Railway stations, hospitals and schools want to find people with a fever at the entrance without a guard standing close to each one. The product is a standing temperature screening kiosk in the shape of a friendly robot. It finds faces, reads the forehead's temperature, speaks, shows the result, sounds an alarm and reports over 5G. The buyer supplies such kiosks to public buildings. Staff set it down, plug it in and leave it running all day, so it must need no drilling in the floor. It must serve tall adults and small children, who will touch it and lean on it. It stands indoors at 10 to 35 °C and is sprayed and wiped with disinfectant.

It is a mid-priced product. The maker is a small-batch workshop for machines in sheet metal and plastics. Hardened moulds can't be paid back at this volume, and two people assemble each kiosk with hand tools.

| Target | Limit |
|---|---|
| Volume | 100 a year |
| Height, at its highest | 1,850 mm |
| Footprint | 920 x 700 mm |
| Mass | 65 kg |
| People served | 1.1 to 1.9 m tall, 0.9 to 1.8 m away |
| Height adjustment | 200 mm, in 12 s at most |
| With the power off | keeps its height |
| Reading | within 0.5 K, in 3 s; alarm at 37.5 °C |
| Touch display | 9 inch or more |
| Supply | 230 V, 120 W, standard C13 cord set |
| Push at display height, any direction | 20% of its own weight, and at least 100 N, without tipping |
| Gaps at moving parts | closed to an 8.6 mm child's finger |
| Moving down onto a hand | stops and backs off below 50 N |

The designer's answer:

## What children and elbows ask for

A child 1.1 m tall has the forehead at about 1.03 m. With the lenses at 1,595 mm, which suits adults, a child 0.9 m away is seen at atan(565/900) = 32° from above. With the lenses 200 mm lower it is 22°.

I estimate 57 kg, or 559 N. The push is then 112 N at the display's centre, 1,477 mm up. This sizes the base, the column and the frame.

## What should move

| Option | Verdict |
|---|---|
| Fixed head, cameras tilt | 32° down onto a child, and the display stays out of reach |
| Only the cameras slide | a 200 mm slot would run through the display below them |
| Head and torso ride together | 22°, and the display comes down too; about 23 kg to lift |

I take the third. A small hand trim, 5° up and 15° down, sets the cameras once on site. Its arcs are centred on the lens openings, so the cameras look through them at every setting.

## Staying upright without floor bolts

A push of 20% of the weight at 1,477 mm needs a lever of 0.2 x 1,477 = 295 mm, whatever the mass. An oval plinth of 830 x 630 mm on eight feet would put the pads' outer edges 307 mm from the axis, front and rear. That leaves 12 mm, which a centre of mass 12 mm off the axis uses up, and so would feet that tip about their studs, 289 mm out. So the plinth takes the brief's full 700 mm of depth, though that makes a longer step for people to trip over. This hazard stays open: the buyer must be asked whether the 50 mm edge needs a bright stripe, or a ramp, which would reach beyond the 700 mm. The plinth's pads reach out 342 mm at the front and rear and 333 mm at the sides. That leaves at least 38 mm, or 20 mm about the side feet's studs, 315 mm out.

The 100 N rule does depend on mass: 559 N x 0.333 m / 1.477 m = 126 N. A 12 mm steel plate of 17.5 kg lies on the plinth. Without it the figure would be 87 N. The plate also carries the column and all mains parts.

## The lift

A square post, 60 x 60 x 3, stands on the plate. A guide tube, 80 x 80 x 3, hangs from the torso's deck and slides over it. Square tubes stop the torso from turning; a round post would need a key. Precision rails would need machined seats. Instead, eight acetal strips, 385 mm long, are set to 0.1 mm of play by screws, which also take up the tubes' tolerance. At the lenses this play gives about 0.2/345 x 1,018 = 0.6 mm each way.

The push bends the post's foot with 112 N x 1.407 m = 158 N m, about 13 MPa. The two 20 x 20 x 2 uprights in the torso see about 42 MPa at their holes.

A belt drive would let 23 kg fall when the power fails, unless it had a brake. A Tr16 x 4 screw has a lead angle of 5.2° and should hold by friction.

| | Needed | Given |
|---|---|---|
| Screw torque at 500 N | 500 x 7 mm x tan(5.2° + 8.8°) = 0.87 N m | 0.19 x 10 x 0.7 = 1.3 N m from a 60 W worm gear motor |
| Force | 23 kg x 9.81 = 226 N, plus friction and leaning hands | 500 N rated |
| Speed | 200 mm in 12 s | 300 rpm x 4 mm = 20 mm/s |

A 51100 thrust bearing takes the weight and a 6000 ball bearing steadies the screw, both in one turned housing. The nut's block floats 1.5 mm each way on the post's end and so finds the screw's axis. A steel dog meets a rubber buffer at each end of travel, and an inductive switch sees it there.

## Fingers at the rim

A bellows would pinch in its folds and hold disinfectant. I use a rigid sleeve that the torso sinks over. Its ribs stiffen the 3 mm sheet, but they deepen the gap. A smooth guard inside the rim leaves 2 mm to a crest and 7.5 mm to a root. With 0.6 mm of play each way at the sleeve's top ring, the gap at a root grows to 8.4 mm before tolerances, and those of the formed shells can take it past 8.6 mm.

A safety edge under the rim senses at 20 N. It cuts the motor without the controller, which then backs the lift off by 40 mm.

## Making a hundred a year

| Pieces | Material | Process |
|---|---|---|
| Plinth | plywood, 2 x 22 mm | routed, painted |
| Ballast plate, deck, flanges | S235 | laser cut; plate and deck tapped |
| Post, guide tube, frame | S235 tube | sawn, drilled, welded, powder coated |
| Tray, screen carrier, camera parts | aluminium 5052 | laser cut, folded where needed |
| Nut block, bearing housing, arm posts | aluminium 6061 | milled or turned |
| Torso shells, domes, sleeve halves | ABS V0, about 3 mm | vacuum formed, trimmed, painted |
| Arms | ABS | vacuum formed, painted |
| Face visor | black acrylic | vacuum formed, routed |
| Hatches | ABS V0 | routed, painted |
| Ears, vent hoods, posts, seam blocks | ABS | printed |
| Rim guards, arm roots, screen surround | PETG | printed |

Formed sheet needs draft, one open side and a trimmed edge. So torso, dome and sleeve each split into two halves. The dome halves share a tool, as do the sleeve halves. Laps behind the torso's and sleeve's seams keep the edges level. Over the crown a foam seal keeps out spray.

## Electrics and cables

Mains stays in the base: fused inlet, double-pole switch and a potted 24 V, 200 W supply, all fixed to the ballast plate. No mains lead moves with a cover. Only 24 V climbs the column, in a coiled cable that takes the 200 mm. Computer, 5G router, converter, amplifier and control board sit on one tray facing the back hatch. A fan in that hatch draws air in at the back of the head. Bare slots would let spray in, so a hood, open only at its foot, covers those of each hatch. Its mouth of 2,500 mm² is no tighter than the 2,000 mm² of slots at the fan. It is screwed on from inside, so the fan's screws can still be reached. The head's hood leans 25° with its hatch, so level spray from behind can enter; its outer wall must reach lower.

The stop button and the safety edges drop a latch that opens a relay in the motor's lead. All sockets of the control board differ, except those of the two edges, which share one input.

The thermal core is rated at 0.3 K. Probes on its window's mount and in the air inlet correct for drift.

## Assembly and service

1. Build the plinth, bolt on the plate, then the post with nut and screw. Lower the guide tube over it and set the strips.
2. Wire the mains side in the open. Fit the sleeve, then the domes.
3. Add deck, bearings, motor, frame, screen carrier and cameras.
4. Bond the front shell to posts and blocks already screwed to the frame, which serves as the jig. Add screen, visor, arms and tray, then the rear shell, ears and hatches.

To reach the strips and limit switches, the lift is raised and the cord pulled. The domes come off, the sleeve drops a little, and its halves draw out to the front. The torso stays shut. Friction alone then holds 23 kg above the fitter's hands, so a steel pin through guide tube and post, 10 mm thick and 100 mm long, must carry it before the sleeve is loosened. Tube and post have their holes for it, 432 mm up. It must go in from the front, through a hole in the sleeve that is plugged in use. It stops at the tube's rear wall and ends inside the sleeve. The torso can sink onto it by 6 mm at most. The pin is to be packed with each kiosk, with a rod that screws into its end to push and pull it; neither is in the model yet.

## Check against the brief

| Target | Verdict |
|---|---|
| 100 a year | no piece needs a hardened mould; hours not costed; assembly by two people with hand tools to be tried on the first kiosk |
| Height 1,850 mm | met, 1,645 mm |
| Footprint 920 x 700 mm | met, 830 x 700 mm |
| Mass 65 kg | met by estimate, 57 kg; weigh the first one |
| People 1.1 to 1.9 m | to be tested with the cameras' field of view |
| Adjustment 200 mm in 12 s | met, 10 s |
| Holds without power | to be tested; needs thread friction above tan 5.2° = 0.09, or else a brake on the motor |
| 0.5 K, 3 s, alarm at 37.5 °C | to be tested |
| Display 9 inch | met, 10.1 inch |
| 230 V, 120 W | to be tested with the lift running; the C14 inlet takes a standard C13 cord set |
| Push, 20% of weight | to be tested; 38 mm of lever to spare at the pads' edges, 20 mm at the studs |
| Push, 100 N | met by estimate, 126 N, or 119 N about the studs; confirm in the same test |
| 8.6 mm finger | missed; 7.5 mm, up to 8.4 mm with play, and the formed shells add their tolerance |
| Backs off below 50 N | to be tested; the edge senses at 20 N |
| Disinfectant, 10 to 35 °C | to be tested; the air slots at the head and back have hoods, open to spray from below and, at the head, from behind, with which the cooling must be tested; alcohol can craze the bare acrylic of visor, badge and ear caps, which needs a coating or another plastic, and the holes for speakers and microphone need membranes |
| Mid-priced | not costed |

The weakest point is stability. The push that leaves 38 mm of lever at the display needs 329 mm at the crown. There 4 mm is left at best, so that push may still tip the kiosk, and the first kiosk's centre of mass must be measured. If it tips sideways, the plinth must widen, for which the brief leaves 45 mm a side. To the front and rear no depth is left, so there the ballast must shift, or the feet must be too stiff to tip about their studs. The model below has neither the plain sleeve, nor the pin's hole through it, nor the hand release, and all three hold up its release.

A toddler's finger can still enter at a rib's root, where only the safety edge protects it. Between its screwed ends the sleeve must be plain, at the crests' radius, which leaves 2 mm, or 2.9 mm with play. Three things have to be worked out: how thick its wall must then be for leaning children, how its upper end, which now narrows from 13 mm below the front of the raised rim, can stay hidden inside it, and how the service pin's hole is plugged against fingers and spray. There is no hand release for the lift, so that need is missed too. It needs one that works without power and from outside the closed torso, such as a hand crank on the motor's worm shaft. An arm covers the motor's end, so the crank's way in and a motor with a free shaft end have to be worked out. No reference source stands in the cameras' view, so accuracy rests on the core's shutter and the two probes. If they can't keep it within 0.5 K, a black body must be added in view.

design.py (build123d, millimetres) builds the pieces and their assembly, and ends with product, the parts list, where each made piece names the folder of its shop programs. Its other words: bodies: what moves as one, the first standing still; joins: how the copies of a body hold; joints: a tree, each at 0 in the pose drawn; holds_by: the pair that keeps a setting, or hand, or load; stops: copies that meet at the end of a range; couples: gears, screws, belts and cables; cables: drawn only; order: each copy with the way it comes from, and how far; show: about six seconds of the product at work; yearly: how many are made in a year; spec: the ratings, loads, sizes and flows of such a product; drives: what moves each axis; unit: two parts of one bought reducer or screw; tolerances: datums, sizes and fits that matter, by piece. Part 1 of 4:

FILE: design.py
"""5G temperature screening service robot: a kiosk whose head and torso ride on a 200 mm screw lift."""

import copy
import functools
import math
from bisect import bisect

from build123d import *


FRONT, REAR = -1, 1  # the way along y that each half faces
LEFT, RIGHT = -1, 1
SIDES = (LEFT, RIGHT)
STANDING = (Align.CENTER, Align.CENTER, Align.MIN)
HANGING = (Align.CENTER, Align.CENTER, Align.MAX)
PITCH = {3: 0.5, 4: 0.7, 5: 0.8, 6: 1, 8: 1.25, 10: 1.5}  # ISO 261 coarse threads
CLEAR = {3: 3.4, 4: 4.5, 5: 5.5, 6: 6.6, 8: 9}  # ISO 273 medium holes
CLINCH_HOLE, STANDOFF_HOLE, STANDOFF_H = 5.4, 4.2, 8
BOND = 0.15  # adhesive between a formed skin and what is bonded to it
TRIM_GAP = 0.18  # room at the trimmed edge of a formed piece
SHEET_T, BEND_R = 2, 2
TAP_DEPTH, CHAMFER, LEAD_IN = 12, 0.5, 1
WAVE_T = 0.5  # DIN 137 washer under screws that clamp plastic
RIVET_NUT_D, RIVET_NUT_L, RIVET_NUT_LIP = 6, 9, 0.5  # M4, small head
HEAD_HOLE = 8  # lets an M4 cap screw's head into a tube, to clamp the far wall alone
PENNY_D, PENNY_T = 30, 1.5  # M5 washer
LAP_W = 12  # strips behind the seams, half under each side


def sin(degrees):
    return math.sin(math.radians(degrees))


def cos(degrees):
    return math.cos(math.radians(degrees))


def tan(degrees):
    return math.tan(math.radians(degrees))


def mirrored(*points, about=(0, 0)):
    """Each point with its images in both axes."""
    return list(dict.fromkeys((about[0] + i * x, about[1] + j * y) for x, y in points for i in (-1, 1) for j in (-1, 1)))


def ring_of(radius, angles):
    return [(radius * cos(angle), radius * sin(angle)) for angle in angles]


# Plinth
PLINTH_A, PLINTH_B, PLINTH_EDGE = 415, 350, 3  # half axes of the oval
PLY = 22
FOOT_H, FOOT_D = 6, 36
PLINTH_TOP = FOOT_H + 2 * PLY
PLINTH_RIM_W = 70
FEET = mirrored((80, 324), (315, 178))  # the front and rear pads reach to the plinth's edge, the side ones to 16 mm from it
PLINTH_SCREWS = mirrored((329, 140), (0, 315))
WOOD_PILOT, WOOD_PILOT_DEPTH, WOOD_SINK = 2.8, 18.5, 8.4
FOOT_INSERT, DOME_INSERT = (10, 14, 20), (6, 10, 13)  # thread, outside, length
FOOT_PILOT, DOME_PILOT = 11, 8

# Ballast plate and what it carries
BALLAST_A, BALLAST_B, BALLAST_FLAT, BALLAST_T = 290, 220, 186, 12
BALLAST_TOP = PLINTH_TOP + BALLAST_T
BALLAST_BOLTS = mirrored((240, 55))
SUPPLY_X, SUPPLY_SIZE, SUPPLY_HOLE = -193, (63, 199, 36), (22, 95)
SUPPLY_SCREWS = mirrored(SUPPLY_HOLE, about=(SUPPLY_X, 0))
SUPPLY_EAR, SUPPLY_LEAD_Z = 10, 84
EARTH_STUDS = {"inlet": (155, 110), "supply": (-152, 70), "riser": (-152, -70)}
RISER_CLIP, P_CLIP_REACH, P_CLIP_W, P_CLIP_T = (-110, -25), 10, 10, 1  # its screw, and from there to the cable
CLEAT_X, CLEAT_H, CLEAT_PLAY = 256, 12, 0.5  # a washer on a spacer, under which the dome's ribs hook
CLEATS = mirrored((CLEAT_X, 0))

# Dome: height above the plinth, half width, half depth
DOME = [(-8, 310, 238), (16, 302, 231), (40, 288, 220), (62, 267, 205), (80, 239, 187), (93, 204, 169), (101, 163, 152)]
DOME_H, DOME_WALL, DOME_SEAM, DOME_EDGE, DOME_HOLE_R = 101, 3, 0.8, 4.5, 142
RECESS_X, RECESS_BACK, RECESS_FLOOR = 66, 195, 7
RECESS_W, RECESS_FLARE, RECESS_DRAFT, RECESS_R = 58, 22, 4, 5
DOME_SCREWS, DOME_FLANGE_T = mirrored((63, 209)), 1.6
DOME_RIB_X, DOME_RIB_Y, DOME_RIB_T, DOME_RIB_R = 146, 6, 12, 3  # inner end, distance from the seam
DOME_ARCH, DOME_WINDOW = (70, 40), (PENNY_D + 2, 12)  # in each rib, for the supply and the cleat
INLET_CUT, SWITCH_CUT, CUT_R = (27.5, 31.5), (19.4, 13.1), 2  # IEC 60320 C14 with fuse drawer; 19 x 13 rocker
INLET_Z, INLET_DEPTH, TAB_L = 38, 17, 6
INLET_FLANGE, SWITCH_FLANGE, WINDOW_PLAY = (31, 35), (21, 15), 1.5  # both stand free in windows of the rear dome
INLET_BRACKET, INLET_BEHIND = (176, 46, 46), DOME_WALL + 1  # width, foot, height; from the face of the recess
INLET_Y = RECESS_BACK - (BALLAST_T - RECESS_FLOOR) * tan(RECESS_DRAFT) - INLET_BEHIND / cos(RECESS_DRAFT)
INLET_SCREWS = [(side * 25, 152) for side in SIDES]
BOOT_WALL, BOOT_STRETCH = 2.2, 0.06
INLET_TABS, SWITCH_TABS, MAINS_Z = [(-7, 2), (0, 6), (7, 2)], mirrored((3.5, 3.2)), -21
RING_R, RING_T = 150, 2
RING_SLIT = 1.5  # at the back, so that the ring comes off
CORD_D, PLUG_AT, PLUG_H = 7, (-296, 720), 30  # the cord runs on to a power strip, and is drawn short
RISER_D, WIRE_D = 6.5, 2.4  # sheathed cables and earth wires

# Ribbed sleeve; heights above the floor
SLEEVE_R, SLEEVE_WALL = 140, 3
RIB_PITCH, RIBS, FIRST_RIB, CREST_R, ROOT_R = 32, 21, 144, 20, 6
RIB_FLANK = math.degrees(math.asin(RIB_PITCH / 2 / (CREST_R + ROOT_R)))
CUFF_R = SLEEVE_R - (CREST_R + ROOT_R) * (1 - cos(RIB_FLANK))  # the plain ends are level with the ribs' roots
# The way to the limit switches and gibs, with the lift raised and carried by the service pin, for which the sleeve still lacks its hole: take off the domes and the four lower screws, and let the sleeve down until its ring
# lies on the gibs' upper lock nuts. The upper screws are then below the rim. Draw the front half off, turn the rear half round to the front, and draw it off too
SLEEVE_FOOT, SLEEVE_TOP = 114, 812
SLEEVE_H, SLEEVE_LEVELS = SLEEVE_TOP - SLEEVE_FOOT, (121, 805)  # the rows of screws
SLEEVE_RING_R, SLEEVE_RING_BORE, SLEEVE_RING_T, SLEEVE_RING_Z = CUFF_R - SLEEVE_WALL - 0.1, 226, 10, SLEEVE_LEVELS[1]
SPOKE_W, SPOKE_PLAY, SPOKE_R = 24, 0.6, 6
SLEEVE_ANGLES, SLEEVE_SCREW_Z = (60, 120, 240, 300), SLEEVE_LEVELS[0] - BALLAST_TOP
SLEEVE_BRACKET, SLEEVE_BRACKET_R, SLEEVE_FOOT_HOLE = (28, 16, SLEEVE_SCREW_Z + 8), CUFF_R - SLEEVE_WALL - 0.3, 18  # foot, width, height
SLEEVE_BRACKET_T = 3
SLEEVE_FEET = ring_of(SLEEVE_BRACKET_R - SLEEVE_FOOT_HOLE, SLEEVE_ANGLES)
SLEEVE_LAPS, SLEEVE_LAP_Z, SLEEVE_LAP_L = 6, FIRST_RIB + 1.5 * RIB_PITCH, 3 * RIB_PITCH  # along each seam, from root to root
SLEEVE_LAP_R, SLEEVE_LAP_PLAY = 119, 1  # their backs, and the room at each end

# Lift column, drawn raised
STROKE, LEAD = 200, 4
FLANGE, FLANGE_T, FLANGE_R = 160, 8, 15
FLANGE_BOLTS = mirrored((60, 60))
POST, GUIDE, TUBE_WALL, TUBE_R = 60, 80, 3, 6  # cold drawn; the gibs take up their tolerance
POST_FOOT, POST_TOP = BALLAST_TOP + FLANGE_T, 790
DECK_Z, DECK_T = 1040, 6
DECK_TOP = DECK_Z + DECK_T
GUIDE_FOOT, GUIDE_TOP = 380, DECK_Z - FLANGE_T
QUARTERS = (0, 90, 180, 270)
GIB_T, GIB_W, GIB_L, GIB_Y, GIB_PLAY = 6, 16, 385, 16, 0.1  # two strips on each face, set to this play by their screws
GIB_FOOT, GIB_END = GUIDE_FOOT + 5, 20
GIB_LEVELS = (GIB_FOOT + GIB_END, GIB_FOOT + GIB_L - GIB_END)
GIB_SCREW_D, GIB_SCREW_L, GIB_PITCH, GIB_PIN = 8, 12, 1, (5.5, 2)  # with a short dog point
GIB_POCKET = GIB_PIN[0] - 0.1
GIB_SLOT = (GIB_PIN[0] + 3, GIB_PIN[0] - 0.05)  # length, width: the acetal grows and shrinks along the steel tube
FLOAT = 1.5  # the nut block shifts so far each way on the post's end, and so finds the screw's axis
BLOCK, BLOCK_L, BLOCK_R, BLOCK_LIP = POST - 2 * (TUBE_WALL + FLOAT), 44, 4, 6
KEEPER_Z, KEEPER_HOLE = POST_TOP - 25, 8.5 + 2 * FLOAT  # screw heads stand in these holes, and keep the block from lifting and turning
NUT_D, NUT_L, NUT_FLANGE, NUT_FLANGE_T = 28, 35, 48, 12  # Tr16 x 4 flanged nut, DIN 103
NUT_SCREWS = ring_of(19, range(15, 360, 60))
NUT_Z, NUT_SEAT, NUT_SEAT_DEPTH = POST_TOP + BLOCK_LIP, NUT_D + 0.3, NUT_L - NUT_FLANGE_T + 1
BLOCK_BORE = 22
BLOCK_WALL = (BLOCK - BLOCK_BORE) / 2
DOG_Z, DOG_D, DOG_END, DOG_ACCESS = 480, 12, 84, 12
TRAVEL_Z = DOG_Z + STROKE / 2  # middle of the dog's way along the guide tube
SLOT_W, SLOT_L = 16, STROKE + DOG_D + 8
# Holes for a 10 mm service pin that carries the raised torso. It goes in from the front, lower than the rim ever comes, and stops at the guide's rear wall
PIN_Z, PIN_HOLE, PIN_SLOT = 432, 10.5, (18, 11)
BUFFER_D, BUFFER_H, BUFFER_Y, SWITCH_Y, SWITCH_GAP = 20, 10, 16.5, 35, 2
OVERRUN = 1.5  # the buffers give this much, then the rail's slot stops the dog short of the switch
RAIL_W, RAIL_T, RAIL_REACH = 44, 3, 46
RAIL_L = STROKE + DOG_D + 2 * BUFFER_H  # between its flanges
RAIL_SCREWS = mirrored((15, 80))
CLIP, CLIP_Y, CLIP_LEVELS = (14, 18, 6), 27, (520, 680, 880)  # for the limit switches' leads

# Screw drive
SCREW_D, SCREW_END, JOURNAL_D, STUB_D = 16, 745, 10, 8
THRUST, RADIAL = (10, 24, 9), (10, 26, 8)  # ISO 104 51100 and ISO 15 6000: bore, outside, width
HOUSING_D, HOUSING_FLANGE, HOUSING_FLANGE_T, SPIGOT_D, SPIGOT_L = 34, 56, 7, 29, 11
SPIGOT_HOLE = SPIGOT_D + 0.3  # the spigot passes the deck, and centres it on the guide's flange
HOUSING_WEB, HOUSING_BORE, HOUSING_RELIEF = 5, 12, 21
HOUSING_SCREWS = ring_of(22, (45, 135, 225, 315))
THRUST_Z = DECK_TOP - 3
RADIAL_Z = THRUST_Z + THRUST[2] + HOUSING_WEB
SHIM_Z, SHIM_T, LOCK_NUT_H = RADIAL_Z + RADIAL[2], 1, 8
HOUSING_H, HOUSING_SEATS = SHIM_Z + 0.5 - DECK_TOP, (THRUST_Z + THRUST[2] - DECK_TOP, RADIAL_Z - DECK_TOP)
THRUST_SEAT, RADIAL_SEAT = THRUST[1] + 0.2, RADIAL[1] - 0.01
STUB_Z, STUB_L = SHIM_Z + 10, 16
COUPLING_Z, COUPLING_D, COUPLING_L = STUB_Z + 2, 25, 30
BRACKET_W, BRACKET_D, BRACKET_H, BRACKET_T, BRACKET_FOOT = 80, 64, 71, 3, 26
BRACKET_SCREWS, MOTOR_SCREWS, MOTOR_PILOT = mirrored((56, 20)), mirrored((20, 20)), 18
MOTOR_Z = DECK_TOP + BRACKET_H
GEARBOX, MOTOR_D, MOTOR_L, WORM_OFFSET, MOTOR_SHAFT_L = (62, 76, 46), 52, 104, 22, 23

# Deck and frame
DECK = [(150, -84), (172, -58), (172, 40), (90, 112)]  # right half of the outline
DECK_WINDOWS = [((105, -30), (30, 70)), ((-105, -45), (30, 40)), ((110, 48), (40, 36))]
GROMMETS, GROMMET_HOLE, GROMMET_BORE = [(-100, 20), (30, 96)], 14, 11
FRAME_EARTH = (-100, 48)
FRAME_TUBE, FRAME_WALL, FRAME_R = 20, 2, 3
FRAME_X, FRAME_Y, FRAME_TOP = 150, -16, 1540
FRAME_FOOT, FOOT_BOLT = (32, 76), 27
FRAME_BASE = DECK_TOP + DECK_T
FRAME_BOLTS = mirrored((FRAME_X, FOOT_BOLT), about=(0, FRAME_Y))
BAR_L = 2 * FRAME_X - FRAME_TUBE
TRAY_Z, TRAY_SIZE, TRAY_MIDDLE, TRAY_HOLE = 1250, (264, 236), (0, 45), (100, 60)
TRAY_Y = FRAME_Y + FRAME_TUBE / 2
TRAY_SCREWS = mirrored(TRAY_HOLE)
CARRIER_X = BAR_L / 2 - RIVET_NUT_LIP  # outside of the screen carrier's wings
SPACER_AF = 10

# Electronics, all on the back of the tray: middle, size, hole pattern
CONTROL = ((-35, 0), (146, 84), (50, 37))
CONVERTER = ((80, 24), (70, 44), (31, 18))
AMPLIFIER = ((80, -28), (56, 36), (24, 14))
COMPUTER = ((50, 115), (136, 88), (73.5, 30))
ROUTER = ((-82, 115), (70, 88), (40.5, 30))
COMPUTER_H, ROUTER_H, SOCKET_EDGE, SOCKET_H, PCB_T = 36, 26, 10, 2, 1.6
BRIDGE_AT, THERMAL_PAD = (26, -18), (12, 12, STANDOFF_H - SHEET_T)  # the motor bridge is cooled through the tray
PLUGS = {"supply": (-37, -34), "converter": (-62, -13), "stop": (63, 26), "motor": (63, -34),
         "fan": (-39, 35), "lower limit": (-26.5, 35), "upper limit": (-13, 35), "hall": (2, 35), "light": (18.5, 35), "serial": (35, 35),
         "front edge": (-26, 18.5), "rear edge": (-17, 18.5), "air probe": (-64, 26), "pane probe": (-64, 14)}

# Torso: height, half width, then depth and fullness (2 is an ellipse) of the front and of the back
TORSO = [(700, 141, 146, 2.0, 146, 2.0), (767, 152, 151, 2.0, 151, 2.0), (880, 171, 156, 2.15, 157, 2.25), (980, 186, 159, 2.3, 170, 2.6),
         (1080, 193, 159, 2.45, 182, 3.0), (1180, 196, 155, 2.5, 187, 3.1), (1300, 195, 142, 2.5, 179, 3.1), (1400, 184, 122, 2.5, 140, 2.7),
         (1500, 166, 98, 2.5, 104, 2.5)]
TORSO_END = 1420  # above this the torso runs out inside the head
HEAD_Z, HEAD_A, HEAD_B = 1481, 187, 164
HEAD = {FRONT: (178, 8), REAR: (152, 2.3)}  # depth and fullness
NECK_BLEND, CROWN_Z = 70, 1570
WALL, SEAM, DRAFT = 3.3, 0.8, 3
RIM_Z, RIM_ARCH, RIM_HALF = 774, 23, 156
RIM_R = (RIM_HALF ** 2 + RIM_ARCH ** 2) / (2 * RIM_ARCH)
EDGE_BULB, EDGE_SIDE = 7, 2  # the white safety edge that forms the rim's lower edge
GUARD_R, GUARD_TOP = SLEEVE_R + 2, 848  # a smooth bore, longer than a rib's pitch, that leaves under 8 mm even at a root
EDGE_LEAD_X, EDGE_LEAD_Y, EDGE_LEAD_W = 136.5, 48, 5  # the notch for the safety edge's lead
FACE_Y, FACE_TILT, FACE_EDGE = -134, 9, 7
BACK_Y = 160  # flat of the back
FACE = Plane((0, FACE_Y, HEAD_Z), (1, 0, 0), (0, -cos(FACE_TILT), sin(FACE_TILT)))
BACK = Plane((0, BACK_Y, 0), (-1, 0, 0), (0, 1, 0))
SHIELD = [(0, 889), (50, 899), (103, 940), (136, 1020), (153, 1110), (159, 1205), (157, 1280), (153, 1302), (144, 1309), (131, 1302), (109, 1275), (83, 1257), (42, 1245), (0, 1241)]
SHIELD_VEE, SHIELD_DEPTH = 60, 1.4
BADGE_Z, BADGE_D, BADGE_T, BADGE_PAD = 1233, 146, 3, (36, 4)
LIGHT_AT, LIGHT_HOLE = (-35, 1042), 5.4
LIGHT_BOARD, LIGHT_SCREW, LIGHT_HOLDER_T = (44, 24), 17, 6.5
POST_LEVELS, POST_D = {"lower": 1112, "upper": 1290}, 22
FIXING_BLOCK = (20, 20, 12)
SKIRT_Z, SKIRT_SCREW_Y, SEAM_BLOCK_W, SEAM_BLOCK_T = 860, 18, 20, 16
SIDE_LAP_T, CROWN_LAP_T, SIDE_LAP_PLAY = 12, 8, 3  # the side laps end so far from the leaning blocks
SEAL_T, SEAL_REBATE = 4, 2.5  # the rear shell squeezes the foam by a third

# Service hatch, in the plane BACK
HATCH_Z, HATCH, HATCH_R, HATCH_T, HATCH_LAP = 1190, (178, 290), 30, 3, 21
HATCH_SCREWS = mirrored((79, 95))
HATCH_OPENING = (HATCH[0] - 2 * HATCH_LAP, HATCH[1] - 2 * HATCH_LAP, 14)
BACK_HOLES = [(u, v + TRAY_Z) for u, v in TRAY_SCREWS] + [(u, v + HATCH_Z) for u, v in HATCH_SCREWS]
SPACER_L = BACK_Y - WALL - TRAY_Y - SHEET_T
FAN_V, FAN, FAN_H, FAN_HOLE, VENT_D, VENT_W, VENT_PITCH = 65, 80, 25, 35.75, 72, 4, 8
STOP_V, STOP_HOLE, STOP_L = -80, 22.3, 36  # IEC 60947-5-1, 22 mm
ANTENNAS, ANTENNA = mirrored((100, 70), about=(0, 1180)), (14, 50, 0.4)

# Head hatch, on a flat at the back of the head: the way to the camera trim and the screen's screws, and the head's air inlet
NAPE_OUT, NAPE_TILT = 132, 25
NAPE = Plane((0, NAPE_OUT * cos(NAPE_TILT), HEAD_Z + NAPE_OUT * sin(NAPE_TILT)), (-1, 0, 0), (0, cos(NAPE_TILT), sin(NAPE_TILT)))
HEAD_HATCH, HEAD_HATCH_SCREWS, HEAD_OPENING, HEAD_VENT_L = (90, 70), mirrored((76, 0)), (120, 100, 30), 80
HOOD, HOOD_WALL, HOOD_POST_D, HOOD_SCREW = (106, 92, 28), 3, 10, (47, 0)  # over the air slots of either hatch
AIR_PROBE, PANE_PROBE = (12, 5, 3), (2.5, 5, 1.5)

# Face, in the plane FACE
VISOR_A, VISOR_B, VISOR_H, VISOR_WALL, VISOR_EDGE = 169, 149, 24, 2.7, 7
SCREEN_V, SCREEN_LIT, SCREEN, SCREEN_T = -4, (220, 139), (236, 156), 16
SURROUND, SURROUND_R, SURROUND_LAND, SURROUND_PROUD = (256, 194), 24, 7, 1
SENSOR_V, SENSOR_D = 80, 3
LENS_U, LENS_V, THERMAL_HOLE, VISIBLE_HOLE = 19, 114, 30, 14
LENS_WINDOW, LENS_WINDOW_R = (76, 38), 12
BEZEL_W, BEZEL_L, BEZEL_BORE, PANE_D, PANE_T = 9.5, 7, 24, 26, 1.5
GLASS_W = 11  # a pane closes the visible camera's opening against spray
PANE_SEAT = (PANE_D + 0.2, PANE_T + 0.5)
MIC_U, MIC_HOLE, MIC_D = 159, 6, 9.7
CARRIER_W = -WALL - BOND - FIXING_BLOCK[2]
CARRIER, CARRIER_WAIST, CARRIER_WING, CARRIER_NOTCH = (190, 208), 96, 118, (112, 76)
CARRIER_SCREWS, CARRIER_LEVELS = mirrored((78, 94), about=(0, SCREEN_V)), (1440, 1490)
SCREEN_SCREWS = mirrored((37.5, 37.5), about=(0, SCREEN_V))  # VESA 75
DRIVER = ((0, 0), (90, 56), (41, 24))
RIBBON_SLOT = ((0, -44), (36, 8))

# Camera trim: the cradle runs in arcs about the visor's openings, so the lenses look through them at every setting
PIVOT_Y, PIVOT_Z = -128, 1595
TRIM = (-5, 15)  # up, down
TRIM_R, CLAMP_ANGLE, GUIDE_ANGLE = 36, 8, -32
BUSH_D, BUSH_L, TRIM_PLAY = 8, SHEET_T + 0.2, 0.2
CRADLE_W, CRADLE_BACK, CRADLE_TOP, CRADLE_BOTTOM = 86, 52, 21, -27
YOKE_Z, YOKE_NOSE = FRAME_TOP + RIVET_NUT_LIP, [(48, 23), (26, 23), (20, -31)]
CAMERA_HOLE, CAMERA_PORT = 10, 10
YOKE_SCREW = 25

# Ears: distance from the middle, bottom, top, half width
EAR = [(160, 1320, 1554, 61), (184, 1345, 1551, 61), (197, 1381, 1545, 58), (206, 1407, 1537, 53), (213, 1428, 1523, 45), (216, 1436, 1514, 38)]
EAR_X, EAR_Z, CAP_D, CAP_T = 216, 1475, 72, 3
EAR_RIM = 1.5  # taken off the feather edge against the head
EAR_SCREW_Y, EAR_SEAT, EAR_SINK_D, KEY_V = 27, 8, 8.5, 3
SPEAKER_D, SPEAKER_H, SPEAKER_WIRE = 40, 12, (-10, -14)

# Arms
ARM_Y, ARM_TOP, ARM_L = FRAME_Y, 1323, 370
ARM_X, ARM_LEAN = 218, 1.7  # the seam between body and plate, at the shoulder
ARM_INSIDE = 198
SHOULDER_R, HAND_R, ARM_SIDE_R = 60, 26, 620
ARM_WALL, ARM_DRAFT = 2.6, 4
ARM_BODY, ARM_PLATE = (ARM_X - ARM_INSIDE, ARM_LEAN, 7), (13, 0, 10)  # height, fall, edge radius
ARM_LEVELS, ARM_POST_D, ARM_PORT, ARM_HOLE = (1085, 1215, 1270), 14, 17, 9
ARM_SOCKET, ARM_SPIGOT_D, ARM_SPIGOT_L, ARM_NECK_D = 10, 9.8, FRAME_TUBE + 2, 8
ARM_LIP_W, ARM_LIP_T = 10, 4
ARM_ROOT_Z, ARM_ROOT_INSET, ARM_ROOT_PLAY = 990, 4, 0.3  # down to here the arm runs into the torso; the hand stands free
ARM_POST_L = ARM_INSIDE - FRAME_X - FRAME_TUBE / 2


# ---------------------------------------------------------------- features

def at(origin, z_dir=(0, 0, 1), x_dir=None):
    return Plane(origin, x_dir or ((1, 0, 0) if abs(Vector(z_dir).normalized().X) < 0.7 else (0, 1, 0)), z_dir).location


def radial(r, angle, z):
    return Rot(0, 0, angle) * at((r, 0, z), (1, 0, 0))


def drill(d, depth):
    Cylinder(d / 2, depth, align=HANGING, mode=Mode.SUBTRACT)


def tap(size, depth):
    """A blind thread, with the core hole three pitches deeper."""
    drill(size, depth)
    drill(size - PITCH[size], depth + 3 * PITCH[size])


def insert_hole(size, length):
    drill(size + 1, length + 1.5)


def holes(points, d):
    """Round holes in the sketch at hand."""
    with Locations(*points):
        Circle(d / 2, mode=Mode.SUBTRACT)


def pattern(module):
    middle, _, hole = module
    return mirrored(hole, about=middle)


def folded(points, t, r):
    """The section of a folded sheet, from the corners of its middle line."""
    with BuildSketch() as section:
        with BuildLine():
            FilletPolyline(*points, radius=r + t / 2)
        trace(line_width=t)
    return section.sketch


def square_tube(size, wall, r):
    with BuildSketch() as section:
        RectangleRounded(size, size, r)
        RectangleRounded(size - 2 * wall, size - 2 * wall, r - wall, mode=Mode.SUBTRACT)
    return section.sketch


def round_faces(size, z, *across):
    """Places on the four faces of a square tube, pointing outward."""
    return [Rot(0, 0, turn) * at((size / 2, y, z + dz), (1, 0, 0)) for turn in QUARTERS for y, dz in across]


# ---------------------------------------------------------------- skin of head and torso

def between(rows, level):
    """The sizes at a level, on a fair curve through the rows."""
    k = min(max(bisect([row[0] for row in rows], level) - 1, 0), len(rows) - 2)
    a, b, c, d = rows[max(k - 1, 0)], rows[k], rows[k + 1], rows[min(k + 2, len(rows) - 1)]
    step = c[0] - b[0]
    t = min(max((level - b[0]) / step, 0), 1)
    return [q + t * t * (3 - 2 * t) * (r - q) + step * t * (1 - t) * ((1 - t) * (r - p) / (c[0] - a[0]) - t * (s - q) / (d[0] - b[0]))
            for p, q, r, s in zip(a[1:], b[1:], c[1:], d[1:])]


def clear_of_skin(x, y, z, side):
    """Positive outside the skin: the torso's sections and the head's barrel, blended at the neck, with draft from the seam."""
    out = side * y
    lean = out * tan(DRAFT)
    wide, *halves = between(TORSO, z)
    deep, n = halves[:2] if side == FRONT else halves[2:]
    torso = (abs(x / (wide - lean)) ** n + (max(out, 0) / deep) ** n) ** (1 / n)
    deep, n = HEAD[side]
    if side == FRONT:
        deep *= 1 + (z - HEAD_Z) * tan(FACE_TILT) / FACE_Y
    head = (math.hypot(x / (HEAD_A - lean), (z - HEAD_Z) / (HEAD_B - lean)) ** n + (max(out, 0) / deep) ** n) ** (1 / n)
    torso, head = (torso - 1) * HEAD_B + max(z - TORSO_END, 0) ** 2 / HEAD_B, (head - 1) * HEAD_B
    return min(torso, head) - max(NECK_BLEND - abs(torso - head), 0) ** 3 / (6 * NECK_BLEND ** 2)


def outward(point, side):
    x, y, z = point
    return Vector(*(clear_of_skin(x + i, y + j, z + k, side) - clear_of_skin(x - i, y - j, z - k, side) for i, j, k in ((0.5, 0, 0), (0, 0.5, 0), (0, 0, 0.5))))


def on_skin(start, way, side, under=0.0):
    """Where a line from inside meets the skin, or a face that lies so far under it."""
    start, way, near, far = Vector(start), Vector(way).normalized(), 0.0, 230.0
    for _ in range(20):
        middle = (near + far) / 2
        point = start + way * middle
        inside = clear_of_skin(*point, side) < (-under * outward(point, side).length if under else 0)
        near, far = (middle, far) if inside else (near, middle)
    return point


@functools.cache
def skin(side, under=0.0):
    """One half, lofted through level sections that fan out over the crown; it runs on past the seam and the rim."""
    levels = [(z, 0) for z in (*range(740, 1220, 60), 1215, 1250, 1272, *range(1288, 1400, 10), 1410, 1424, 1440, 1456, 1471)]
    levels += [(HEAD_Z + 4 + 8 * k, 7.5 * k) for k in range(13)]
    sections = []
    for z, fan in levels:
        start, up = Vector(0, -8 * side, z), Vector(0, side * cos(fan), sin(fan))
        half = [on_skin(start, Vector(cos(turn), 0, 0) + up * (1 - sin(fan) ** 2 / 2) * sin(turn), side, under) for turn in range(0, 91, 5)]
        points = half + [Vector(-p.X, p.Y, p.Z) for p in half[-2::-1]]
        sections.append(Wire([Edge.make_spline(points, parameters=list(range(len(points)))), Edge.make_line(points[-1], points[0])]))
    return Solid.make_loft(sections)


def trimmed(solid, plane):
    return max(solid.split(plane, Keep.ALL), key=lambda part: part.volume)


@functools.cache
def hull(side, under=0.0):
    """The skin with its flats: the face in front, the seats of the hatches behind."""
    flat = (FACE if side == FRONT else BACK).offset(-under)
    solid = trimmed(skin(side, under), flat)
    return solid.fillet(FACE_EDGE - under, solid.faces().filter_by(flat)[0].edges()) if side == FRONT else trimmed(solid, NAPE.offset(-under))


def formed(outer, inner, *trims, crown=None):
    """The sheet between two bodies, trimmed at the planes; a tall one has its crown as a face of its own."""
    walls, ends = [], []
    for solid in (outer, inner):
        solid = functools.reduce(trimmed, trims, solid)
        ends.append([min(solid.faces().filter_by(trim), key=lambda face: abs(trim.to_local_coords(face.center()).Z)) for trim in trims])
        walls += [face for face in solid.faces() if face not in ends[-1]]
    if crown:
        walls = [copy.deepcopy(part) for face in walls for part in (face.split(crown, Keep.ALL) if face.bounding_box().min.Z < RIM_Z + 1 else [face])]
    return Solid(Shell(walls + [rim for a, b in zip(*ends) for rim in a.cut(b).faces()])).fix()


def patch(plane, wide, high, under):
    """The part of the skin, or of a face under it, that lies ahead of a rectangle on the plane."""
    def spot(u, v):
        start = plane.from_local_coords((u, v, 0))
        return on_skin(start, plane.z_dir, FRONT if (start + plane.z_dir).Y < 0 else REAR, under)
    across, along = (2 * math.ceil(size / 16) for size in (wide, high))
    return Face.make_surface_from_array_of_points([[spot(wide * (i / across - 0.5), high * (j / along - 0.5)) for i in range(across + 1)] for j in range(along + 1)])


def tangent(start, way, side):
    """The plane that touches the skin where a line from inside meets it."""
    point = on_skin(start, way, side)
    normal = outward(point, side).normalized()
    return Plane(point, Vector(0, 0, 1).cross(normal), normal)


def seam_plane(side, z):
    """A plane through the seam, square to it, with x outward and y toward the back."""
    point = on_skin((0, 0, z), (side, 0, 0), FRONT)
    normal = outward(point, FRONT)
    x_dir = Vector(normal.X, 0, normal.Z).normalized()
    return Plane(point, x_dir, x_dir.cross(Vector(0, 1, 0)))


def across_seam(plane, y, under=0.0):
    return on_skin(plane.from_local_coords((-60, y, 0)), plane.x_dir, FRONT if y < 0 else REAR, under)


def ear_screw(side, face):
    plane = seam_plane(side, EAR_Z)
    return Plane(across_seam(plane, face * EAR_SCREW_Y), z_dir=plane.x_dir)


def skirt_screw(side):
    point = across_seam(seam_plane(side, SKIRT_Z), SKIRT_SCREW_Y)
    return Plane(point, z_dir=outward(point, REAR))


def shield_line():
    """The root of the groove that draws the shield on the chest; it closes under the badge."""
    drawn = Edge.make_spline(SHIELD + [(-x, z) for x, z in SHIELD[-2:0:-1]], periodic=True)
    return Edge.make_spline([on_skin((p.X, 0, p.Y), (0, -1, 0), FRONT) + Vector(0, SHIELD_DEPTH, 0) for p in drawn.positions([k / 200 for k in range(200)])], periodic=True)


def shield_groove(lengths=8, sections=36, high=3 * SHIELD_DEPTH):
    """The track of a pointed cutter, lofted in short lengths."""
    line = shield_line()

    def vee(t):
        root, way = line @ t, line % t
        spread = tan(SHIELD_VEE / 2) / math.sqrt(1 - (way.Y * tan(SHIELD_VEE / 2)) ** 2 / (1 - way.Y ** 2))  # wider where it climbs
        across = way.cross(Vector(0, 1, 0)).normalized() * high * spread
        return Wire.make_polygon([root, root + across - Vector(0, high, 0), root - across - Vector(0, high, 0)])
    return [Solid.make_loft([vee((j + k / sections) / lengths % 1) for k in range(sections + 1)]) for j in range(lengths)]


def rim_arch():
    """What is trimmed from the rim, seen from the front."""
    with BuildSketch() as arch:
        with BuildLine():
            ThreePointArc((-RIM_HALF, RIM_Z), (0, RIM_Z + RIM_ARCH), (RIM_HALF, RIM_Z))
            Polyline((RIM_HALF, RIM_Z), (RIM_HALF, RIM_Z - 10), (-RIM_HALF, RIM_Z - 10), (-RIM_HALF, RIM_Z))
        make_face()
    return Plane.XZ * arch.sketch


def half_shell(side):
    return formed(hull(side), hull(side, WALL), Plane((0, side * SEAM / 2, 0), z_dir=(0, 1, 0)), Plane.XY.offset(RIM_Z), crown=Plane.XY.offset(CROWN_Z))


# ---------------------------------------------------------------- other formed bodies

def recess(under):
    """The hollow round a dome screw, about the foot of its back wall."""
    reach, high = 70, DOME_H + 10
    with BuildPart() as part:
        for z in (-under, high):
            grow = under / cos(RECESS_DRAFT) + z * tan(RECESS_DRAFT)
            back = RECESS_W / 2 + grow * (1 - sin(RECESS_FLARE)) / cos(RECESS_FLARE)
            mouth = back + (reach + grow) * tan(RECESS_FLARE)
            with BuildSketch(Plane.XY.offset(z)):
                Polygon((-mouth, -reach), (mouth, -reach), (back, grow), (-back, grow), align=None)
        loft(ruled=True)
        fillet([e for e in part.edges() if e.center().Y > -reach + 1 and e.center().Z < high - 1], RECESS_R + under)
    return part.part


@functools.cache
def dome(under=0.0):
    """The front half and a little more, lofted through ovals."""
    sections = []
    for k, (z, a, b) in enumerate(DOME):
        below, above = DOME[max(k - 1, 0)], DOME[min(k + 1, len(DOME) - 1)]
        leans = [math.degrees(math.atan2(above[0] - below[0], below[i] - above[i])) for i in (1, 2)]
        drop = 1 if z == DOME_H else sum(map(cos, leans)) / 2
        a, b = (size - under * (1 - drop * cos(lean)) / sin(lean) for size, lean in zip((a, b), leans))
        sections.append(Wire([Edge.make_ellipse(a, b, Plane.XY.offset(z - under * drop))]))
    solid = trimmed(Solid.make_loft(sections), Plane((0, 20, 0), z_dir=(0, 1, 0)))
    solid = solid.cut(*(Pos(side * RECESS_X, -RECESS_BACK, RECESS_FLOOR) * recess(under) for side in SIDES)).solid()
    flank = max(solid.faces().filter_by(GeomType.BSPLINE), key=lambda face: face.area)
    return solid.fillet(DOME_EDGE - under, [e for wire in flank.inner_wires() for e in wire.edges()])


def recess_wall(side, face):
    """The back wall of a recess, at the height of the mains inlet."""
    y = RECESS_BACK - (INLET_Z - RECESS_FLOOR) * tan(RECESS_DRAFT)
    return Plane((side * RECESS_X, face * y, INLET_Z), (-face, 0, 0), (0, face * cos(RECESS_DRAFT), sin(RECESS_DRAFT)))


def rib_line(under):
    """The sleeve's wall from bottom to top, as radius and height above its foot."""
    crests = [FIRST_RIB - SLEEVE_FOOT + k * RIB_PITCH for k in range(RIBS)]
    low, high = crests[0] - RIB_PITCH / 2, crests[-1] + RIB_PITCH / 2
    with BuildLine() as line:
        Line((CUFF_R - under, 0), (CUFF_R - under, low))
        for z in crests:
            CenterArc((SLEEVE_R - CREST_R, z), CREST_R - under, -RIB_FLANK, 2 * RIB_FLANK)
        for z in (low, *(crest + RIB_PITCH / 2 for crest in crests)):
            above, below = RIB_FLANK * (z != high), RIB_FLANK * (z != low)
            CenterArc((CUFF_R + ROOT_R, z), ROOT_R + under, 180 - above, above + below)
        Line((CUFF_R - under, high), (CUFF_R - under, SLEEVE_H))
    return line.line


@functools.cache
def visor(under=0.0, skirt=4):
    """A shallow crown with a rounded edge, drawn round and pressed to an oval."""
    edge_x = VISOR_A - VISOR_EDGE
    crown_r = (edge_x ** 2 + VISOR_H ** 2 - VISOR_EDGE ** 2) / (2 * (VISOR_H - VISOR_EDGE))
    meet = math.degrees(math.asin(edge_x / (crown_r - VISOR_EDGE)))
    with BuildPart() as part:
        with BuildSketch(Plane.XZ):
            with BuildLine():
                crown = CenterArc((0, VISOR_H - crown_r), crown_r - under, 90 - meet, meet)
                edge = CenterArc((edge_x, 0), VISOR_EDGE - under, DRAFT, 90 - meet - DRAFT)
                Polyline(edge @ 0, (VISOR_A - under + skirt * tan(DRAFT), -skirt), (0, -skirt), crown @ 1)
            make_face()
        revolve(axis=Axis.Z)
    return part.part.solid().transform_geometry(Matrix([[1, 0, 0, 0], [0, (VISOR_B - under) / (VISOR_A - under), 0, 0], [0, 0, 1, 0]]))


def arm_outline(inset):
    """A leaf of four arcs: the shoulder's top at the origin, the hand toward -y."""
    shoulder, hand = Vector(0, -SHOULDER_R), Vector(0, HAND_R - ARM_L)
    span, to_shoulder, to_hand = shoulder.Y - hand.Y, ARM_SIDE_R - SHOULDER_R, ARM_SIDE_R - HAND_R
    up = (to_hand ** 2 - to_shoulder ** 2 + span ** 2) / (2 * span)
    centre = hand + Vector(-math.sqrt(to_hand ** 2 - up ** 2), up)
    a, b = (centre + (end - centre).normalized() * (ARM_SIDE_R - inset) for end in (shoulder, hand))
    with BuildSketch() as outline:
        with BuildLine():
            ThreePointArc((-a.X, a.Y), (0, -inset), a)
            RadiusArc(a, b, ARM_SIDE_R - inset)
            ThreePointArc(b, (0, inset - ARM_L), (-b.X, b.Y))
            RadiusArc((-b.X, b.Y), (-a.X, a.Y), ARM_SIDE_R - inset)
        make_face()
    return outline.sketch


@functools.cache
def arm_dish(high, lean, edge, under=0.0, skirt=5):
    """A dish on z = 0, so high at the shoulder, whose top falls toward the hand."""
    with BuildPart() as part:
        loft([Pos(0, 0, z) * arm_outline(under + z * tan(ARM_DRAFT)) for z in (-skirt, high + skirt)], ruled=True)
        top = Plane((0, 0, high), (1, 0, 0), (0, -sin(lean), cos(lean))).offset(-under)
        split(bisect_by=top, keep=Keep.BOTTOM)
        fillet(part.faces().sort_by(Axis.Z)[-1].edges(), edge - under)
    return part.part.solid()


def arm_floor():
    """The arm body's flat against the torso, in the body's own coordinates."""
    return Plane((0, 0, 0), (1, 0, 0), (0, -sin(ARM_LEAN), cos(ARM_LEAN))).offset(ARM_X - ARM_INSIDE)


def arm_holes():
    return [arm_floor().location * Pos(0, z - ARM_TOP) for z in ARM_LEVELS]


# ---------------------------------------------------------------- base

def make_plinth_top():
    with BuildPart() as part:
        with BuildSketch():
            Ellipse(PLINTH_A, PLINTH_B)
        extrude(amount=PLY)
        fillet(part.faces().sort_by(Axis.Z)[-1].edges(), PLINTH_EDGE)
        with Locations(*BALLAST_BOLTS):
            Hole(CLEAR[8] / 2)
        with Locations(*DOME_SCREWS):
            Hole(DOME_PILOT / 2)
        with Locations(*(at((x, y, 0), (0, 0, -1)) for x, y in PLINTH_SCREWS)):
            drill(WOOD_PILOT, WOOD_PILOT_DEPTH)
    return part.part


def make_plinth_rim():
    with BuildPart() as part:
        with BuildSketch():
            Ellipse(PLINTH_A, PLINTH_B)
            Ellipse(PLINTH_A - PLINTH_RIM_W, PLINTH_B - PLINTH_RIM_W, mode=Mode.SUBTRACT)
            holes(FEET, FOOT_PILOT)
        extrude(amount=PLY)
        with Locations(*(at((x, y, 0), (0, 0, -1)) for x, y in PLINTH_SCREWS)):
            CounterSinkHole(CLEAR[4] / 2, WOOD_SINK / 2, counter_sink_angle=90)
    return part.part


def make_ballast_plate():
    with BuildPart() as part:
        with BuildSketch():
            Ellipse(BALLAST_A, BALLAST_B)
            Rectangle(2 * BALLAST_A + 2, 2 * BALLAST_FLAT, mode=Mode.INTERSECT)
            holes(BALLAST_BOLTS + FLANGE_BOLTS, 8)
            holes(SLEEVE_FEET + CLEATS + INLET_SCREWS, 5)
            holes([*SUPPLY_SCREWS, *EARTH_STUDS.values(), RISER_CLIP], 4)
        extrude(amount=BALLAST_T)
    return part.part


def dome_half():
    with BuildPart() as part:
        add(formed(dome(), dome(DOME_WALL), Plane((0, -DOME_SEAM / 2, 0), z_dir=(0, 1, 0)), Plane.XY.offset(TRIM_GAP)))
        with Locations((0, 0, DOME_H + 1)):
            drill(2 * DOME_HOLE_R, 10)
        with Locations(*((x, y, RECESS_FLOOR + 1) for x, y in DOME_SCREWS if y < 0)):
            drill(CLEAR[8], DOME_WALL + 2)
    return part.part


def make_front_dome():
    with BuildPart() as part:
        add(dome_half())
    return part.part


def dome_window(flange):
    return *(size + 2 * WINDOW_PLAY for size in flange), CUT_R + WINDOW_PLAY


def make_rear_dome():
    """From the same tool as the front half, with windows for the inlet and its switch"""
    with BuildPart() as part:
        add(dome_half())
        for side, flange in ((LEFT, INLET_FLANGE), (RIGHT, SWITCH_FLANGE)):
            with BuildSketch(recess_wall(side, FRONT).offset(1)):
                RectangleRounded(*dome_window(flange))
            extrude(amount=-DOME_WALL - 2, mode=Mode.SUBTRACT)
    return part.part


def inlet_seat(side):
    """On the face of the inlet bracket, in its own coordinates."""
    return Pos(0, -INLET_Y, -BALLAST_T) * recess_wall(side, REAR).offset(-INLET_BEHIND).location


def make_inlet_bracket():
    """Carries inlet and switch on the ballast plate, so that no mains lead moves with the dome"""
    wide, foot, high = INLET_BRACKET
    wall = [(-SHEET_T / 2 / cos(RECESS_DRAFT) - z * tan(RECESS_DRAFT), z) for z in (SHEET_T / 2, high)]
    with BuildPart() as part:
        extrude(Plane.YZ * folded([(-foot, SHEET_T / 2), *wall], SHEET_T, BEND_R), amount=wide / 2, both=True)
        for side, size in ((RIGHT, INLET_CUT), (LEFT, SWITCH_CUT)):
            with BuildSketch(Plane(inlet_seat(side)).offset(1)):
                RectangleRounded(*size, CUT_R)
            extrude(amount=-SHEET_T - 2, mode=Mode.SUBTRACT)
        with Locations(*((x, y - INLET_Y, SHEET_T) for x, y in INLET_SCREWS)):
            drill(CLEAR[5], SHEET_T)
    return part.part


def make_dome_rib():
    """Bonded under the dome beside the seam: it stands on the ballast plate, arches over the supply and hooks under a cleat"""
    beside = Plane.XZ.offset(DOME_RIB_Y + DOME_RIB_T)
    with BuildPart() as part:
        with BuildSketch():
            add(beside.to_local_coords(trimmed(dome(DOME_WALL + BOND), beside).faces().filter_by(beside)[0]))
            with Locations((DOME_RIB_X, BALLAST_T)):
                Rectangle(PLINTH_A, DOME_H, align=Align.MIN, mode=Mode.INTERSECT)
            with Locations((-SUPPLY_X, BALLAST_T)):
                RectangleRounded(DOME_ARCH[0], 2 * DOME_ARCH[1], DOME_RIB_R, mode=Mode.SUBTRACT)
            with Locations((CLEAT_X, BALLAST_T + CLEAT_H - CLEAT_PLAY + DOME_WINDOW[1] / 2)):
                RectangleRounded(*DOME_WINDOW, DOME_RIB_R / 2, mode=Mode.SUBTRACT)
        extrude(amount=DOME_RIB_T, dir=(0, 0, 1))
    return part.part


def make_column_ring():
    with BuildPart() as part:
        with BuildSketch():
            Circle(RING_R)
            Circle(SLEEVE_R + 0.3, mode=Mode.SUBTRACT)
            with Locations((0, RING_R)):
                Rectangle(RING_SLIT, RING_R, mode=Mode.SUBTRACT)
        extrude(amount=RING_T)
    return part.part


def sleeve_holes():
    """Places on the cuffs of the half that faces -y."""
    return [radial(CUFF_R, angle, z - SLEEVE_FOOT) for z in SLEEVE_LEVELS for angle in SLEEVE_ANGLES if angle > 180]


def make_sleeve_half():
    outer, inner = rib_line(0), rib_line(SLEEVE_WALL)
    with BuildPart() as part:
        with BuildSketch(Plane.XZ):
            with BuildLine():
                add([*outer.edges(), *inner.edges()])
                for z in (0, SLEEVE_H):
                    Line((CUFF_R - SLEEVE_WALL, z), (CUFF_R, z))
            make_face()
        revolve(axis=-Axis.Z, revolution_arc=180)
        split(bisect_by=Plane.XZ.offset(TRIM_GAP / 2))
        with Locations(*sleeve_holes()):
            drill(CLEAR[4], 2 * SLEEVE_WALL)
    return part.part


def make_sleeve_lap():
    """Nests in the ribs behind a seam. The laps are bonded to the two halves in turn, so neither edge can pass the other"""
    under = SLEEVE_WALL + 2 * BOND
    ribs = rib_line(under)
    with BuildPart() as part:
        with BuildSketch():
            with BuildLine():
                add(ribs.edges())
                Polyline((CUFF_R - under, 0), (0, 0), (0, SLEEVE_H), (CUFF_R - under, SLEEVE_H))
            make_face()
            with Locations((SLEEVE_LAP_R, SLEEVE_LAP_Z - SLEEVE_FOOT + SLEEVE_LAP_PLAY)):
                Rectangle(SLEEVE_R, SLEEVE_LAP_L - 2 * SLEEVE_LAP_PLAY, align=Align.MIN, mode=Mode.INTERSECT)
        extrude(amount=LAP_W, dir=(0, 0, 1))
    return part.part


def make_sleeve_ring():
    """Its spokes run on the faces of the guide tube, and keep the sleeve's top in the middle of the torso"""
    tip, root = GUIDE / 2 + SPOKE_PLAY, SLEEVE_RING_BORE / 2
    with BuildPart() as part:
        with BuildSketch() as outline:
            Circle(SLEEVE_RING_R)
            Circle(root, mode=Mode.SUBTRACT)
            with PolarLocations((tip + root) / 2 + 1, 4):
                Rectangle(root - tip + 2, SPOKE_W)
            fillet(outline.face().inner_wires()[0].vertices(), SPOKE_R)
        extrude(amount=SLEEVE_RING_T)
        with Locations(*(radial(SLEEVE_RING_R, angle, SLEEVE_RING_T / 2) for angle in SLEEVE_ANGLES)):
            Hole(2.5, SLEEVE_RING_R - SLEEVE_RING_BORE / 2 + 1)
    return part.part


def make_sleeve_bracket():
    foot, wide, high = SLEEVE_BRACKET
    t = SLEEVE_BRACKET_T
    with BuildPart() as part:
        extrude(Plane.XZ * folded([(-foot, t / 2), (-t / 2, t / 2), (-t / 2, high)], t, t), amount=wide / 2, both=True)
        with Locations((-SLEEVE_FOOT_HOLE, 0, t)):
            drill(CLEAR[5], t)
        with Locations(at((0, 0, SLEEVE_SCREW_Z), (1, 0, 0))):
            drill(CLINCH_HOLE, t)
    return part.part


# ---------------------------------------------------------------- lift column

def make_column_flange():
    with BuildPart() as part:
        with BuildSketch():
            RectangleRounded(FLANGE, FLANGE, FLANGE_R)
            Circle(SPIGOT_HOLE / 2, mode=Mode.SUBTRACT)
            holes(FLANGE_BOLTS, CLEAR[8])
        extrude(amount=FLANGE_T)
    return part.part


def dog_holes():
    return [(at((0, side * POST / 2, DOG_Z - POST_FOOT), (0, side, 0)), d) for side, d in ((REAR, DOG_D + 0.2), (FRONT, CLEAR[5]))]


def make_post():
    with BuildPart() as part:
        extrude(square_tube(POST, TUBE_WALL, TUBE_R), amount=POST_TOP - POST_FOOT)
        with Locations(*round_faces(POST, KEEPER_Z - POST_FOOT, (0, 0))):
            drill(KEEPER_HOLE, TUBE_WALL)
        with Locations(*(at((0, face * POST / 2, PIN_Z - POST_FOOT), (0, face, 0)) for face in (FRONT, REAR))):
            drill(PIN_HOLE, TUBE_WALL)
        for place, d in dog_holes():
            with Locations(place):
                drill(d, TUBE_WALL)
    return part.part


def gib_screws(foot=0):
    """Places on the guide tube's faces, four to a face, with heights from that foot."""
    return round_faces(GUIDE, -foot, *((side * GIB_Y, z) for side in SIDES for z in GIB_LEVELS))


def rail_screws():
    return [at((x, GUIDE / 2, TRAVEL_Z - GUIDE_FOOT + z), (0, 1, 0)) for x, z in RAIL_SCREWS]

def make_guide_tube():
    rear = Plane((0, GUIDE / 2, TRAVEL_Z - GUIDE_FOOT), (-1, 0, 0), (0, 1, 0))
    with BuildPart() as part:
        extrude(square_tube(GUIDE, TUBE_WALL, TUBE_R), amount=GUIDE_TOP - GUIDE_FOOT)
        with Locations(*gib_screws(GUIDE_FOOT)):
            drill(GIB_SCREW_D, TUBE_WALL)
        with Locations(*rail_screws()):
            drill(5, TUBE_WALL)
        with Locations(at((0, -GUIDE / 2, DOG_Z - GUIDE_FOOT), (0, -1, 0))):
            drill(DOG_ACCESS, TUBE_WALL)
        with BuildSketch(rear):
            SlotOverall(SLOT_L, SLOT_W, rotation=90)
        extrude(amount=-TUBE_WALL, mode=Mode.SUBTRACT)
        with BuildSketch(Plane((0, -GUIDE / 2, PIN_Z - GUIDE_FOOT), (1, 0, 0), (0, -1, 0))):
            SlotOverall(*PIN_SLOT, rotation=90)
        extrude(amount=-TUBE_WALL, mode=Mode.SUBTRACT)
    return part.part


def make_gib_strip():
    """Runs on the post with its -x face. The lower set screw's pin is pushed into its back and holds it; the upper one guides it in a slot."""
    lower, upper = (at((GIB_T / 2, 0, z - GIB_FOOT), (1, 0, 0)) for z in GIB_LEVELS)
    with BuildPart() as part:
        Box(GIB_T, GIB_W, GIB_L, align=STANDING)
        with Locations(lower):
            drill(GIB_POCKET, GIB_PIN[1])
        with BuildSketch(upper):
            SlotOverall(*GIB_SLOT, rotation=90)
        extrude(amount=-GIB_PIN[1], mode=Mode.SUBTRACT)
    return part.part


def make_nut_block():
    """Hangs loose in the post, whose end its lip stands on; z = 0 is that end."""
    with BuildPart() as part:
        with BuildSketch():
            RectangleRounded(BLOCK, BLOCK, BLOCK_R)
        extrude(amount=-BLOCK_L)
        chamfer(part.faces().sort_by(Axis.Z)[0].edges(), LEAD_IN)
        with BuildSketch():
            RectangleRounded(POST, POST, TUBE_R)
        extrude(amount=BLOCK_LIP)
        with Locations((0, 0, BLOCK_LIP)):
            CounterSinkHole(BLOCK_BORE / 2, NUT_SEAT / 2 + CHAMFER, counter_sink_angle=90)
            drill(NUT_SEAT, NUT_SEAT_DEPTH)
        with Locations(*((x, y, BLOCK_LIP) for x, y in NUT_SCREWS)):
            tap(5, TAP_DEPTH)
        with Locations(*round_faces(BLOCK, KEEPER_Z - POST_TOP, (0, 0))):
            drill(5, BLOCK_WALL + 1)
    return part.part


def make_stop_dog():
    """Crosses the post, and is screwed to its front wall at z = 0."""
    with BuildPart() as part:
        Cylinder(DOG_D / 2, DOG_END + POST / 2 - TUBE_WALL, align=STANDING)
        chamfer(part.edges().filter_by(GeomType.CIRCLE), CHAMFER)
        with Locations(at((0, 0, 0), (0, 0, -1))):
            tap(5, TAP_DEPTH)
    return part.part


def make_limit_rail():
    end = (RAIL_L + RAIL_T) / 2
    with BuildPart() as part:
        extrude(Plane.YZ * folded([(-end, RAIL_REACH), (-end, RAIL_T / 2), (end, RAIL_T / 2), (end, RAIL_REACH)], RAIL_T, RAIL_T), amount=RAIL_W / 2, both=True)
        with BuildSketch():
            SlotOverall(STROKE + DOG_D + 2 * OVERRUN, SLOT_W, rotation=90)
            with Locations(*RAIL_SCREWS):
                Circle(CLEAR[5] / 2)
        extrude(amount=RAIL_T, mode=Mode.SUBTRACT)
        for z, d in ((BUFFER_Y, CLEAR[6]), (SWITCH_Y, 8.4)):
            with Locations(at((0, 0, z), (0, 1, 0))):
                Hole(d / 2)
    return part.part


def make_bearing_housing():
    """z = 0 is the face that lies on the deck."""
    web, seat = HOUSING_SEATS
    thrust_r, radial_r, c = THRUST_SEAT / 2, RADIAL_SEAT / 2, CHAMFER
    with BuildPart() as part:
        with BuildSketch(Plane.XZ):
            Polygon((thrust_r + c, -SPIGOT_L), (SPIGOT_D / 2 - c, -SPIGOT_L), (SPIGOT_D / 2, c - SPIGOT_L), (SPIGOT_D / 2, 0),
                    (HOUSING_FLANGE / 2, 0), (HOUSING_FLANGE / 2, HOUSING_FLANGE_T), (HOUSING_D / 2, HOUSING_FLANGE_T),
                    (HOUSING_D / 2, HOUSING_H - c), (HOUSING_D / 2 - c, HOUSING_H), (radial_r + c, HOUSING_H), (radial_r, HOUSING_H - c),
                    (radial_r, seat), (HOUSING_RELIEF / 2, seat), (HOUSING_RELIEF / 2, seat - 1), (HOUSING_BORE / 2, seat - 1),
                    (HOUSING_BORE / 2, web), (thrust_r, web), (thrust_r, c - SPIGOT_L), align=None)
        revolve(axis=Axis.Z)
        with Locations(*((x, y, HOUSING_FLANGE_T) for x, y in HOUSING_SCREWS)):
            drill(CLEAR[5], HOUSING_FLANGE_T)
    return part.part


def make_motor_bracket():
    leg, top, foot = (BRACKET_W - BRACKET_T) / 2, BRACKET_H - BRACKET_T / 2, BRACKET_T / 2
    half = [(BRACKET_W / 2 + BRACKET_FOOT, foot), (leg, foot), (leg, top)]
    with BuildPart() as part:
        extrude(Plane.XZ * folded(half + [(-x, z) for x, z in half[::-1]], BRACKET_T, BRACKET_T), amount=BRACKET_D / 2, both=True)
        with Locations(*BRACKET_SCREWS, *MOTOR_SCREWS):
            Hole(CLEAR[5] / 2)
        Hole(MOTOR_PILOT / 2 + 0.15)
    return part.part


# ---------------------------------------------------------------- frame

def make_deck():
    with BuildPart() as part:
        with BuildSketch() as outline:
            Polygon(*DECK, *((-x, y) for x, y in DECK[::-1]), align=None)
            fillet(outline.vertices(), 12)
            Circle(SPIGOT_HOLE / 2, mode=Mode.SUBTRACT)
            for middle, size in DECK_WINDOWS:
                with Locations(middle):
                    RectangleRounded(*size, 8, mode=Mode.SUBTRACT)
            holes(FLANGE_BOLTS, CLEAR[8])
            holes(GROMMETS, GROMMET_HOLE)
            holes(FRAME_BOLTS, 6)
            holes(HOUSING_SCREWS + BRACKET_SCREWS, 5)
            holes([FRAME_EARTH], 4)
        extrude(amount=DECK_T)
    return part.part


def make_frame_foot():
    with BuildPart() as part:
        with BuildSketch():
            RectangleRounded(*FRAME_FOOT, 6)
            holes([(0, -FOOT_BOLT), (0, FOOT_BOLT)], CLEAR[6])
            Circle(4, mode=Mode.SUBTRACT)
        extrude(amount=DECK_T)
    return part.part


def upright_holes(side):
    """Each through one wall, as its place and its diameter."""
    def wall(x, y, z):
        return at((x * FRAME_TUBE / 2, y * FRAME_TUBE / 2, z - FRAME_BASE), (x, y, 0))
    arms = [(wall(x, y, z), d) for z in ARM_LEVELS for x, y, d in ((LEFT, 0, ARM_SOCKET), (RIGHT, 0, ARM_SOCKET), (0, REAR, CLEAR[4]))]
    chest = [(wall(0, y, z), d) for z in POST_LEVELS.values() for y, d in ((FRONT, CLEAR[4]), (REAR, HEAD_HOLE))]
    return arms + chest + [(wall(-side, 0, z), RIVET_NUT_D) for z in CARRIER_LEVELS]


def upright(side):
    with BuildPart() as part:
        extrude(square_tube(FRAME_TUBE, FRAME_WALL, FRAME_R), amount=FRAME_TOP - FRAME_BASE)
        for place, d in upright_holes(side):
            with Locations(place):
                drill(d, FRAME_WALL)
    return part.part


def make_left_upright():
    return upright(LEFT)


def make_right_upright():
    return upright(RIGHT)


def make_crossbar():
    """One wall takes the yoke's rivet nuts, or the tray's screws, which go in through the other."""
    with BuildPart() as part:
        extrude(Plane.YZ * square_tube(FRAME_TUBE, FRAME_WALL, FRAME_R), amount=BAR_L / 2, both=True)
        for x, way, d in ((YOKE_SCREW, 1, RIVET_NUT_D), (TRAY_HOLE[0], 1, 4), (TRAY_HOLE[0], -1, HEAD_HOLE)):
            with Locations(*(at((side * x, 0, way * FRAME_TUBE / 2), (0, 0, way)) for side in SIDES)):
                drill(d, FRAME_WALL)
    return part.part


def make_tray():
    with BuildPart() as part:
        with BuildSketch():
            with Locations(TRAY_MIDDLE):
                RectangleRounded(*TRAY_SIZE, 8)
            holes(TRAY_SCREWS, CLEAR[4])
            holes(pattern(CONTROL) + pattern(CONVERTER) + pattern(AMPLIFIER), STANDOFF_HOLE)
            holes(pattern(COMPUTER) + pattern(ROUTER), CLINCH_HOLE)
        extrude(amount=SHEET_T)
    return part.part


def make_back_spacer():
    with BuildPart() as part:
        with BuildSketch():
            RegularPolygon(SPACER_AF / 2, 6, major_radius=False)
        extrude(amount=SPACER_L)
        with Locations((0, 0, SPACER_L), at((0, 0, 0), (0, 0, -1))):
            tap(4, TAP_DEPTH)
    return part.part
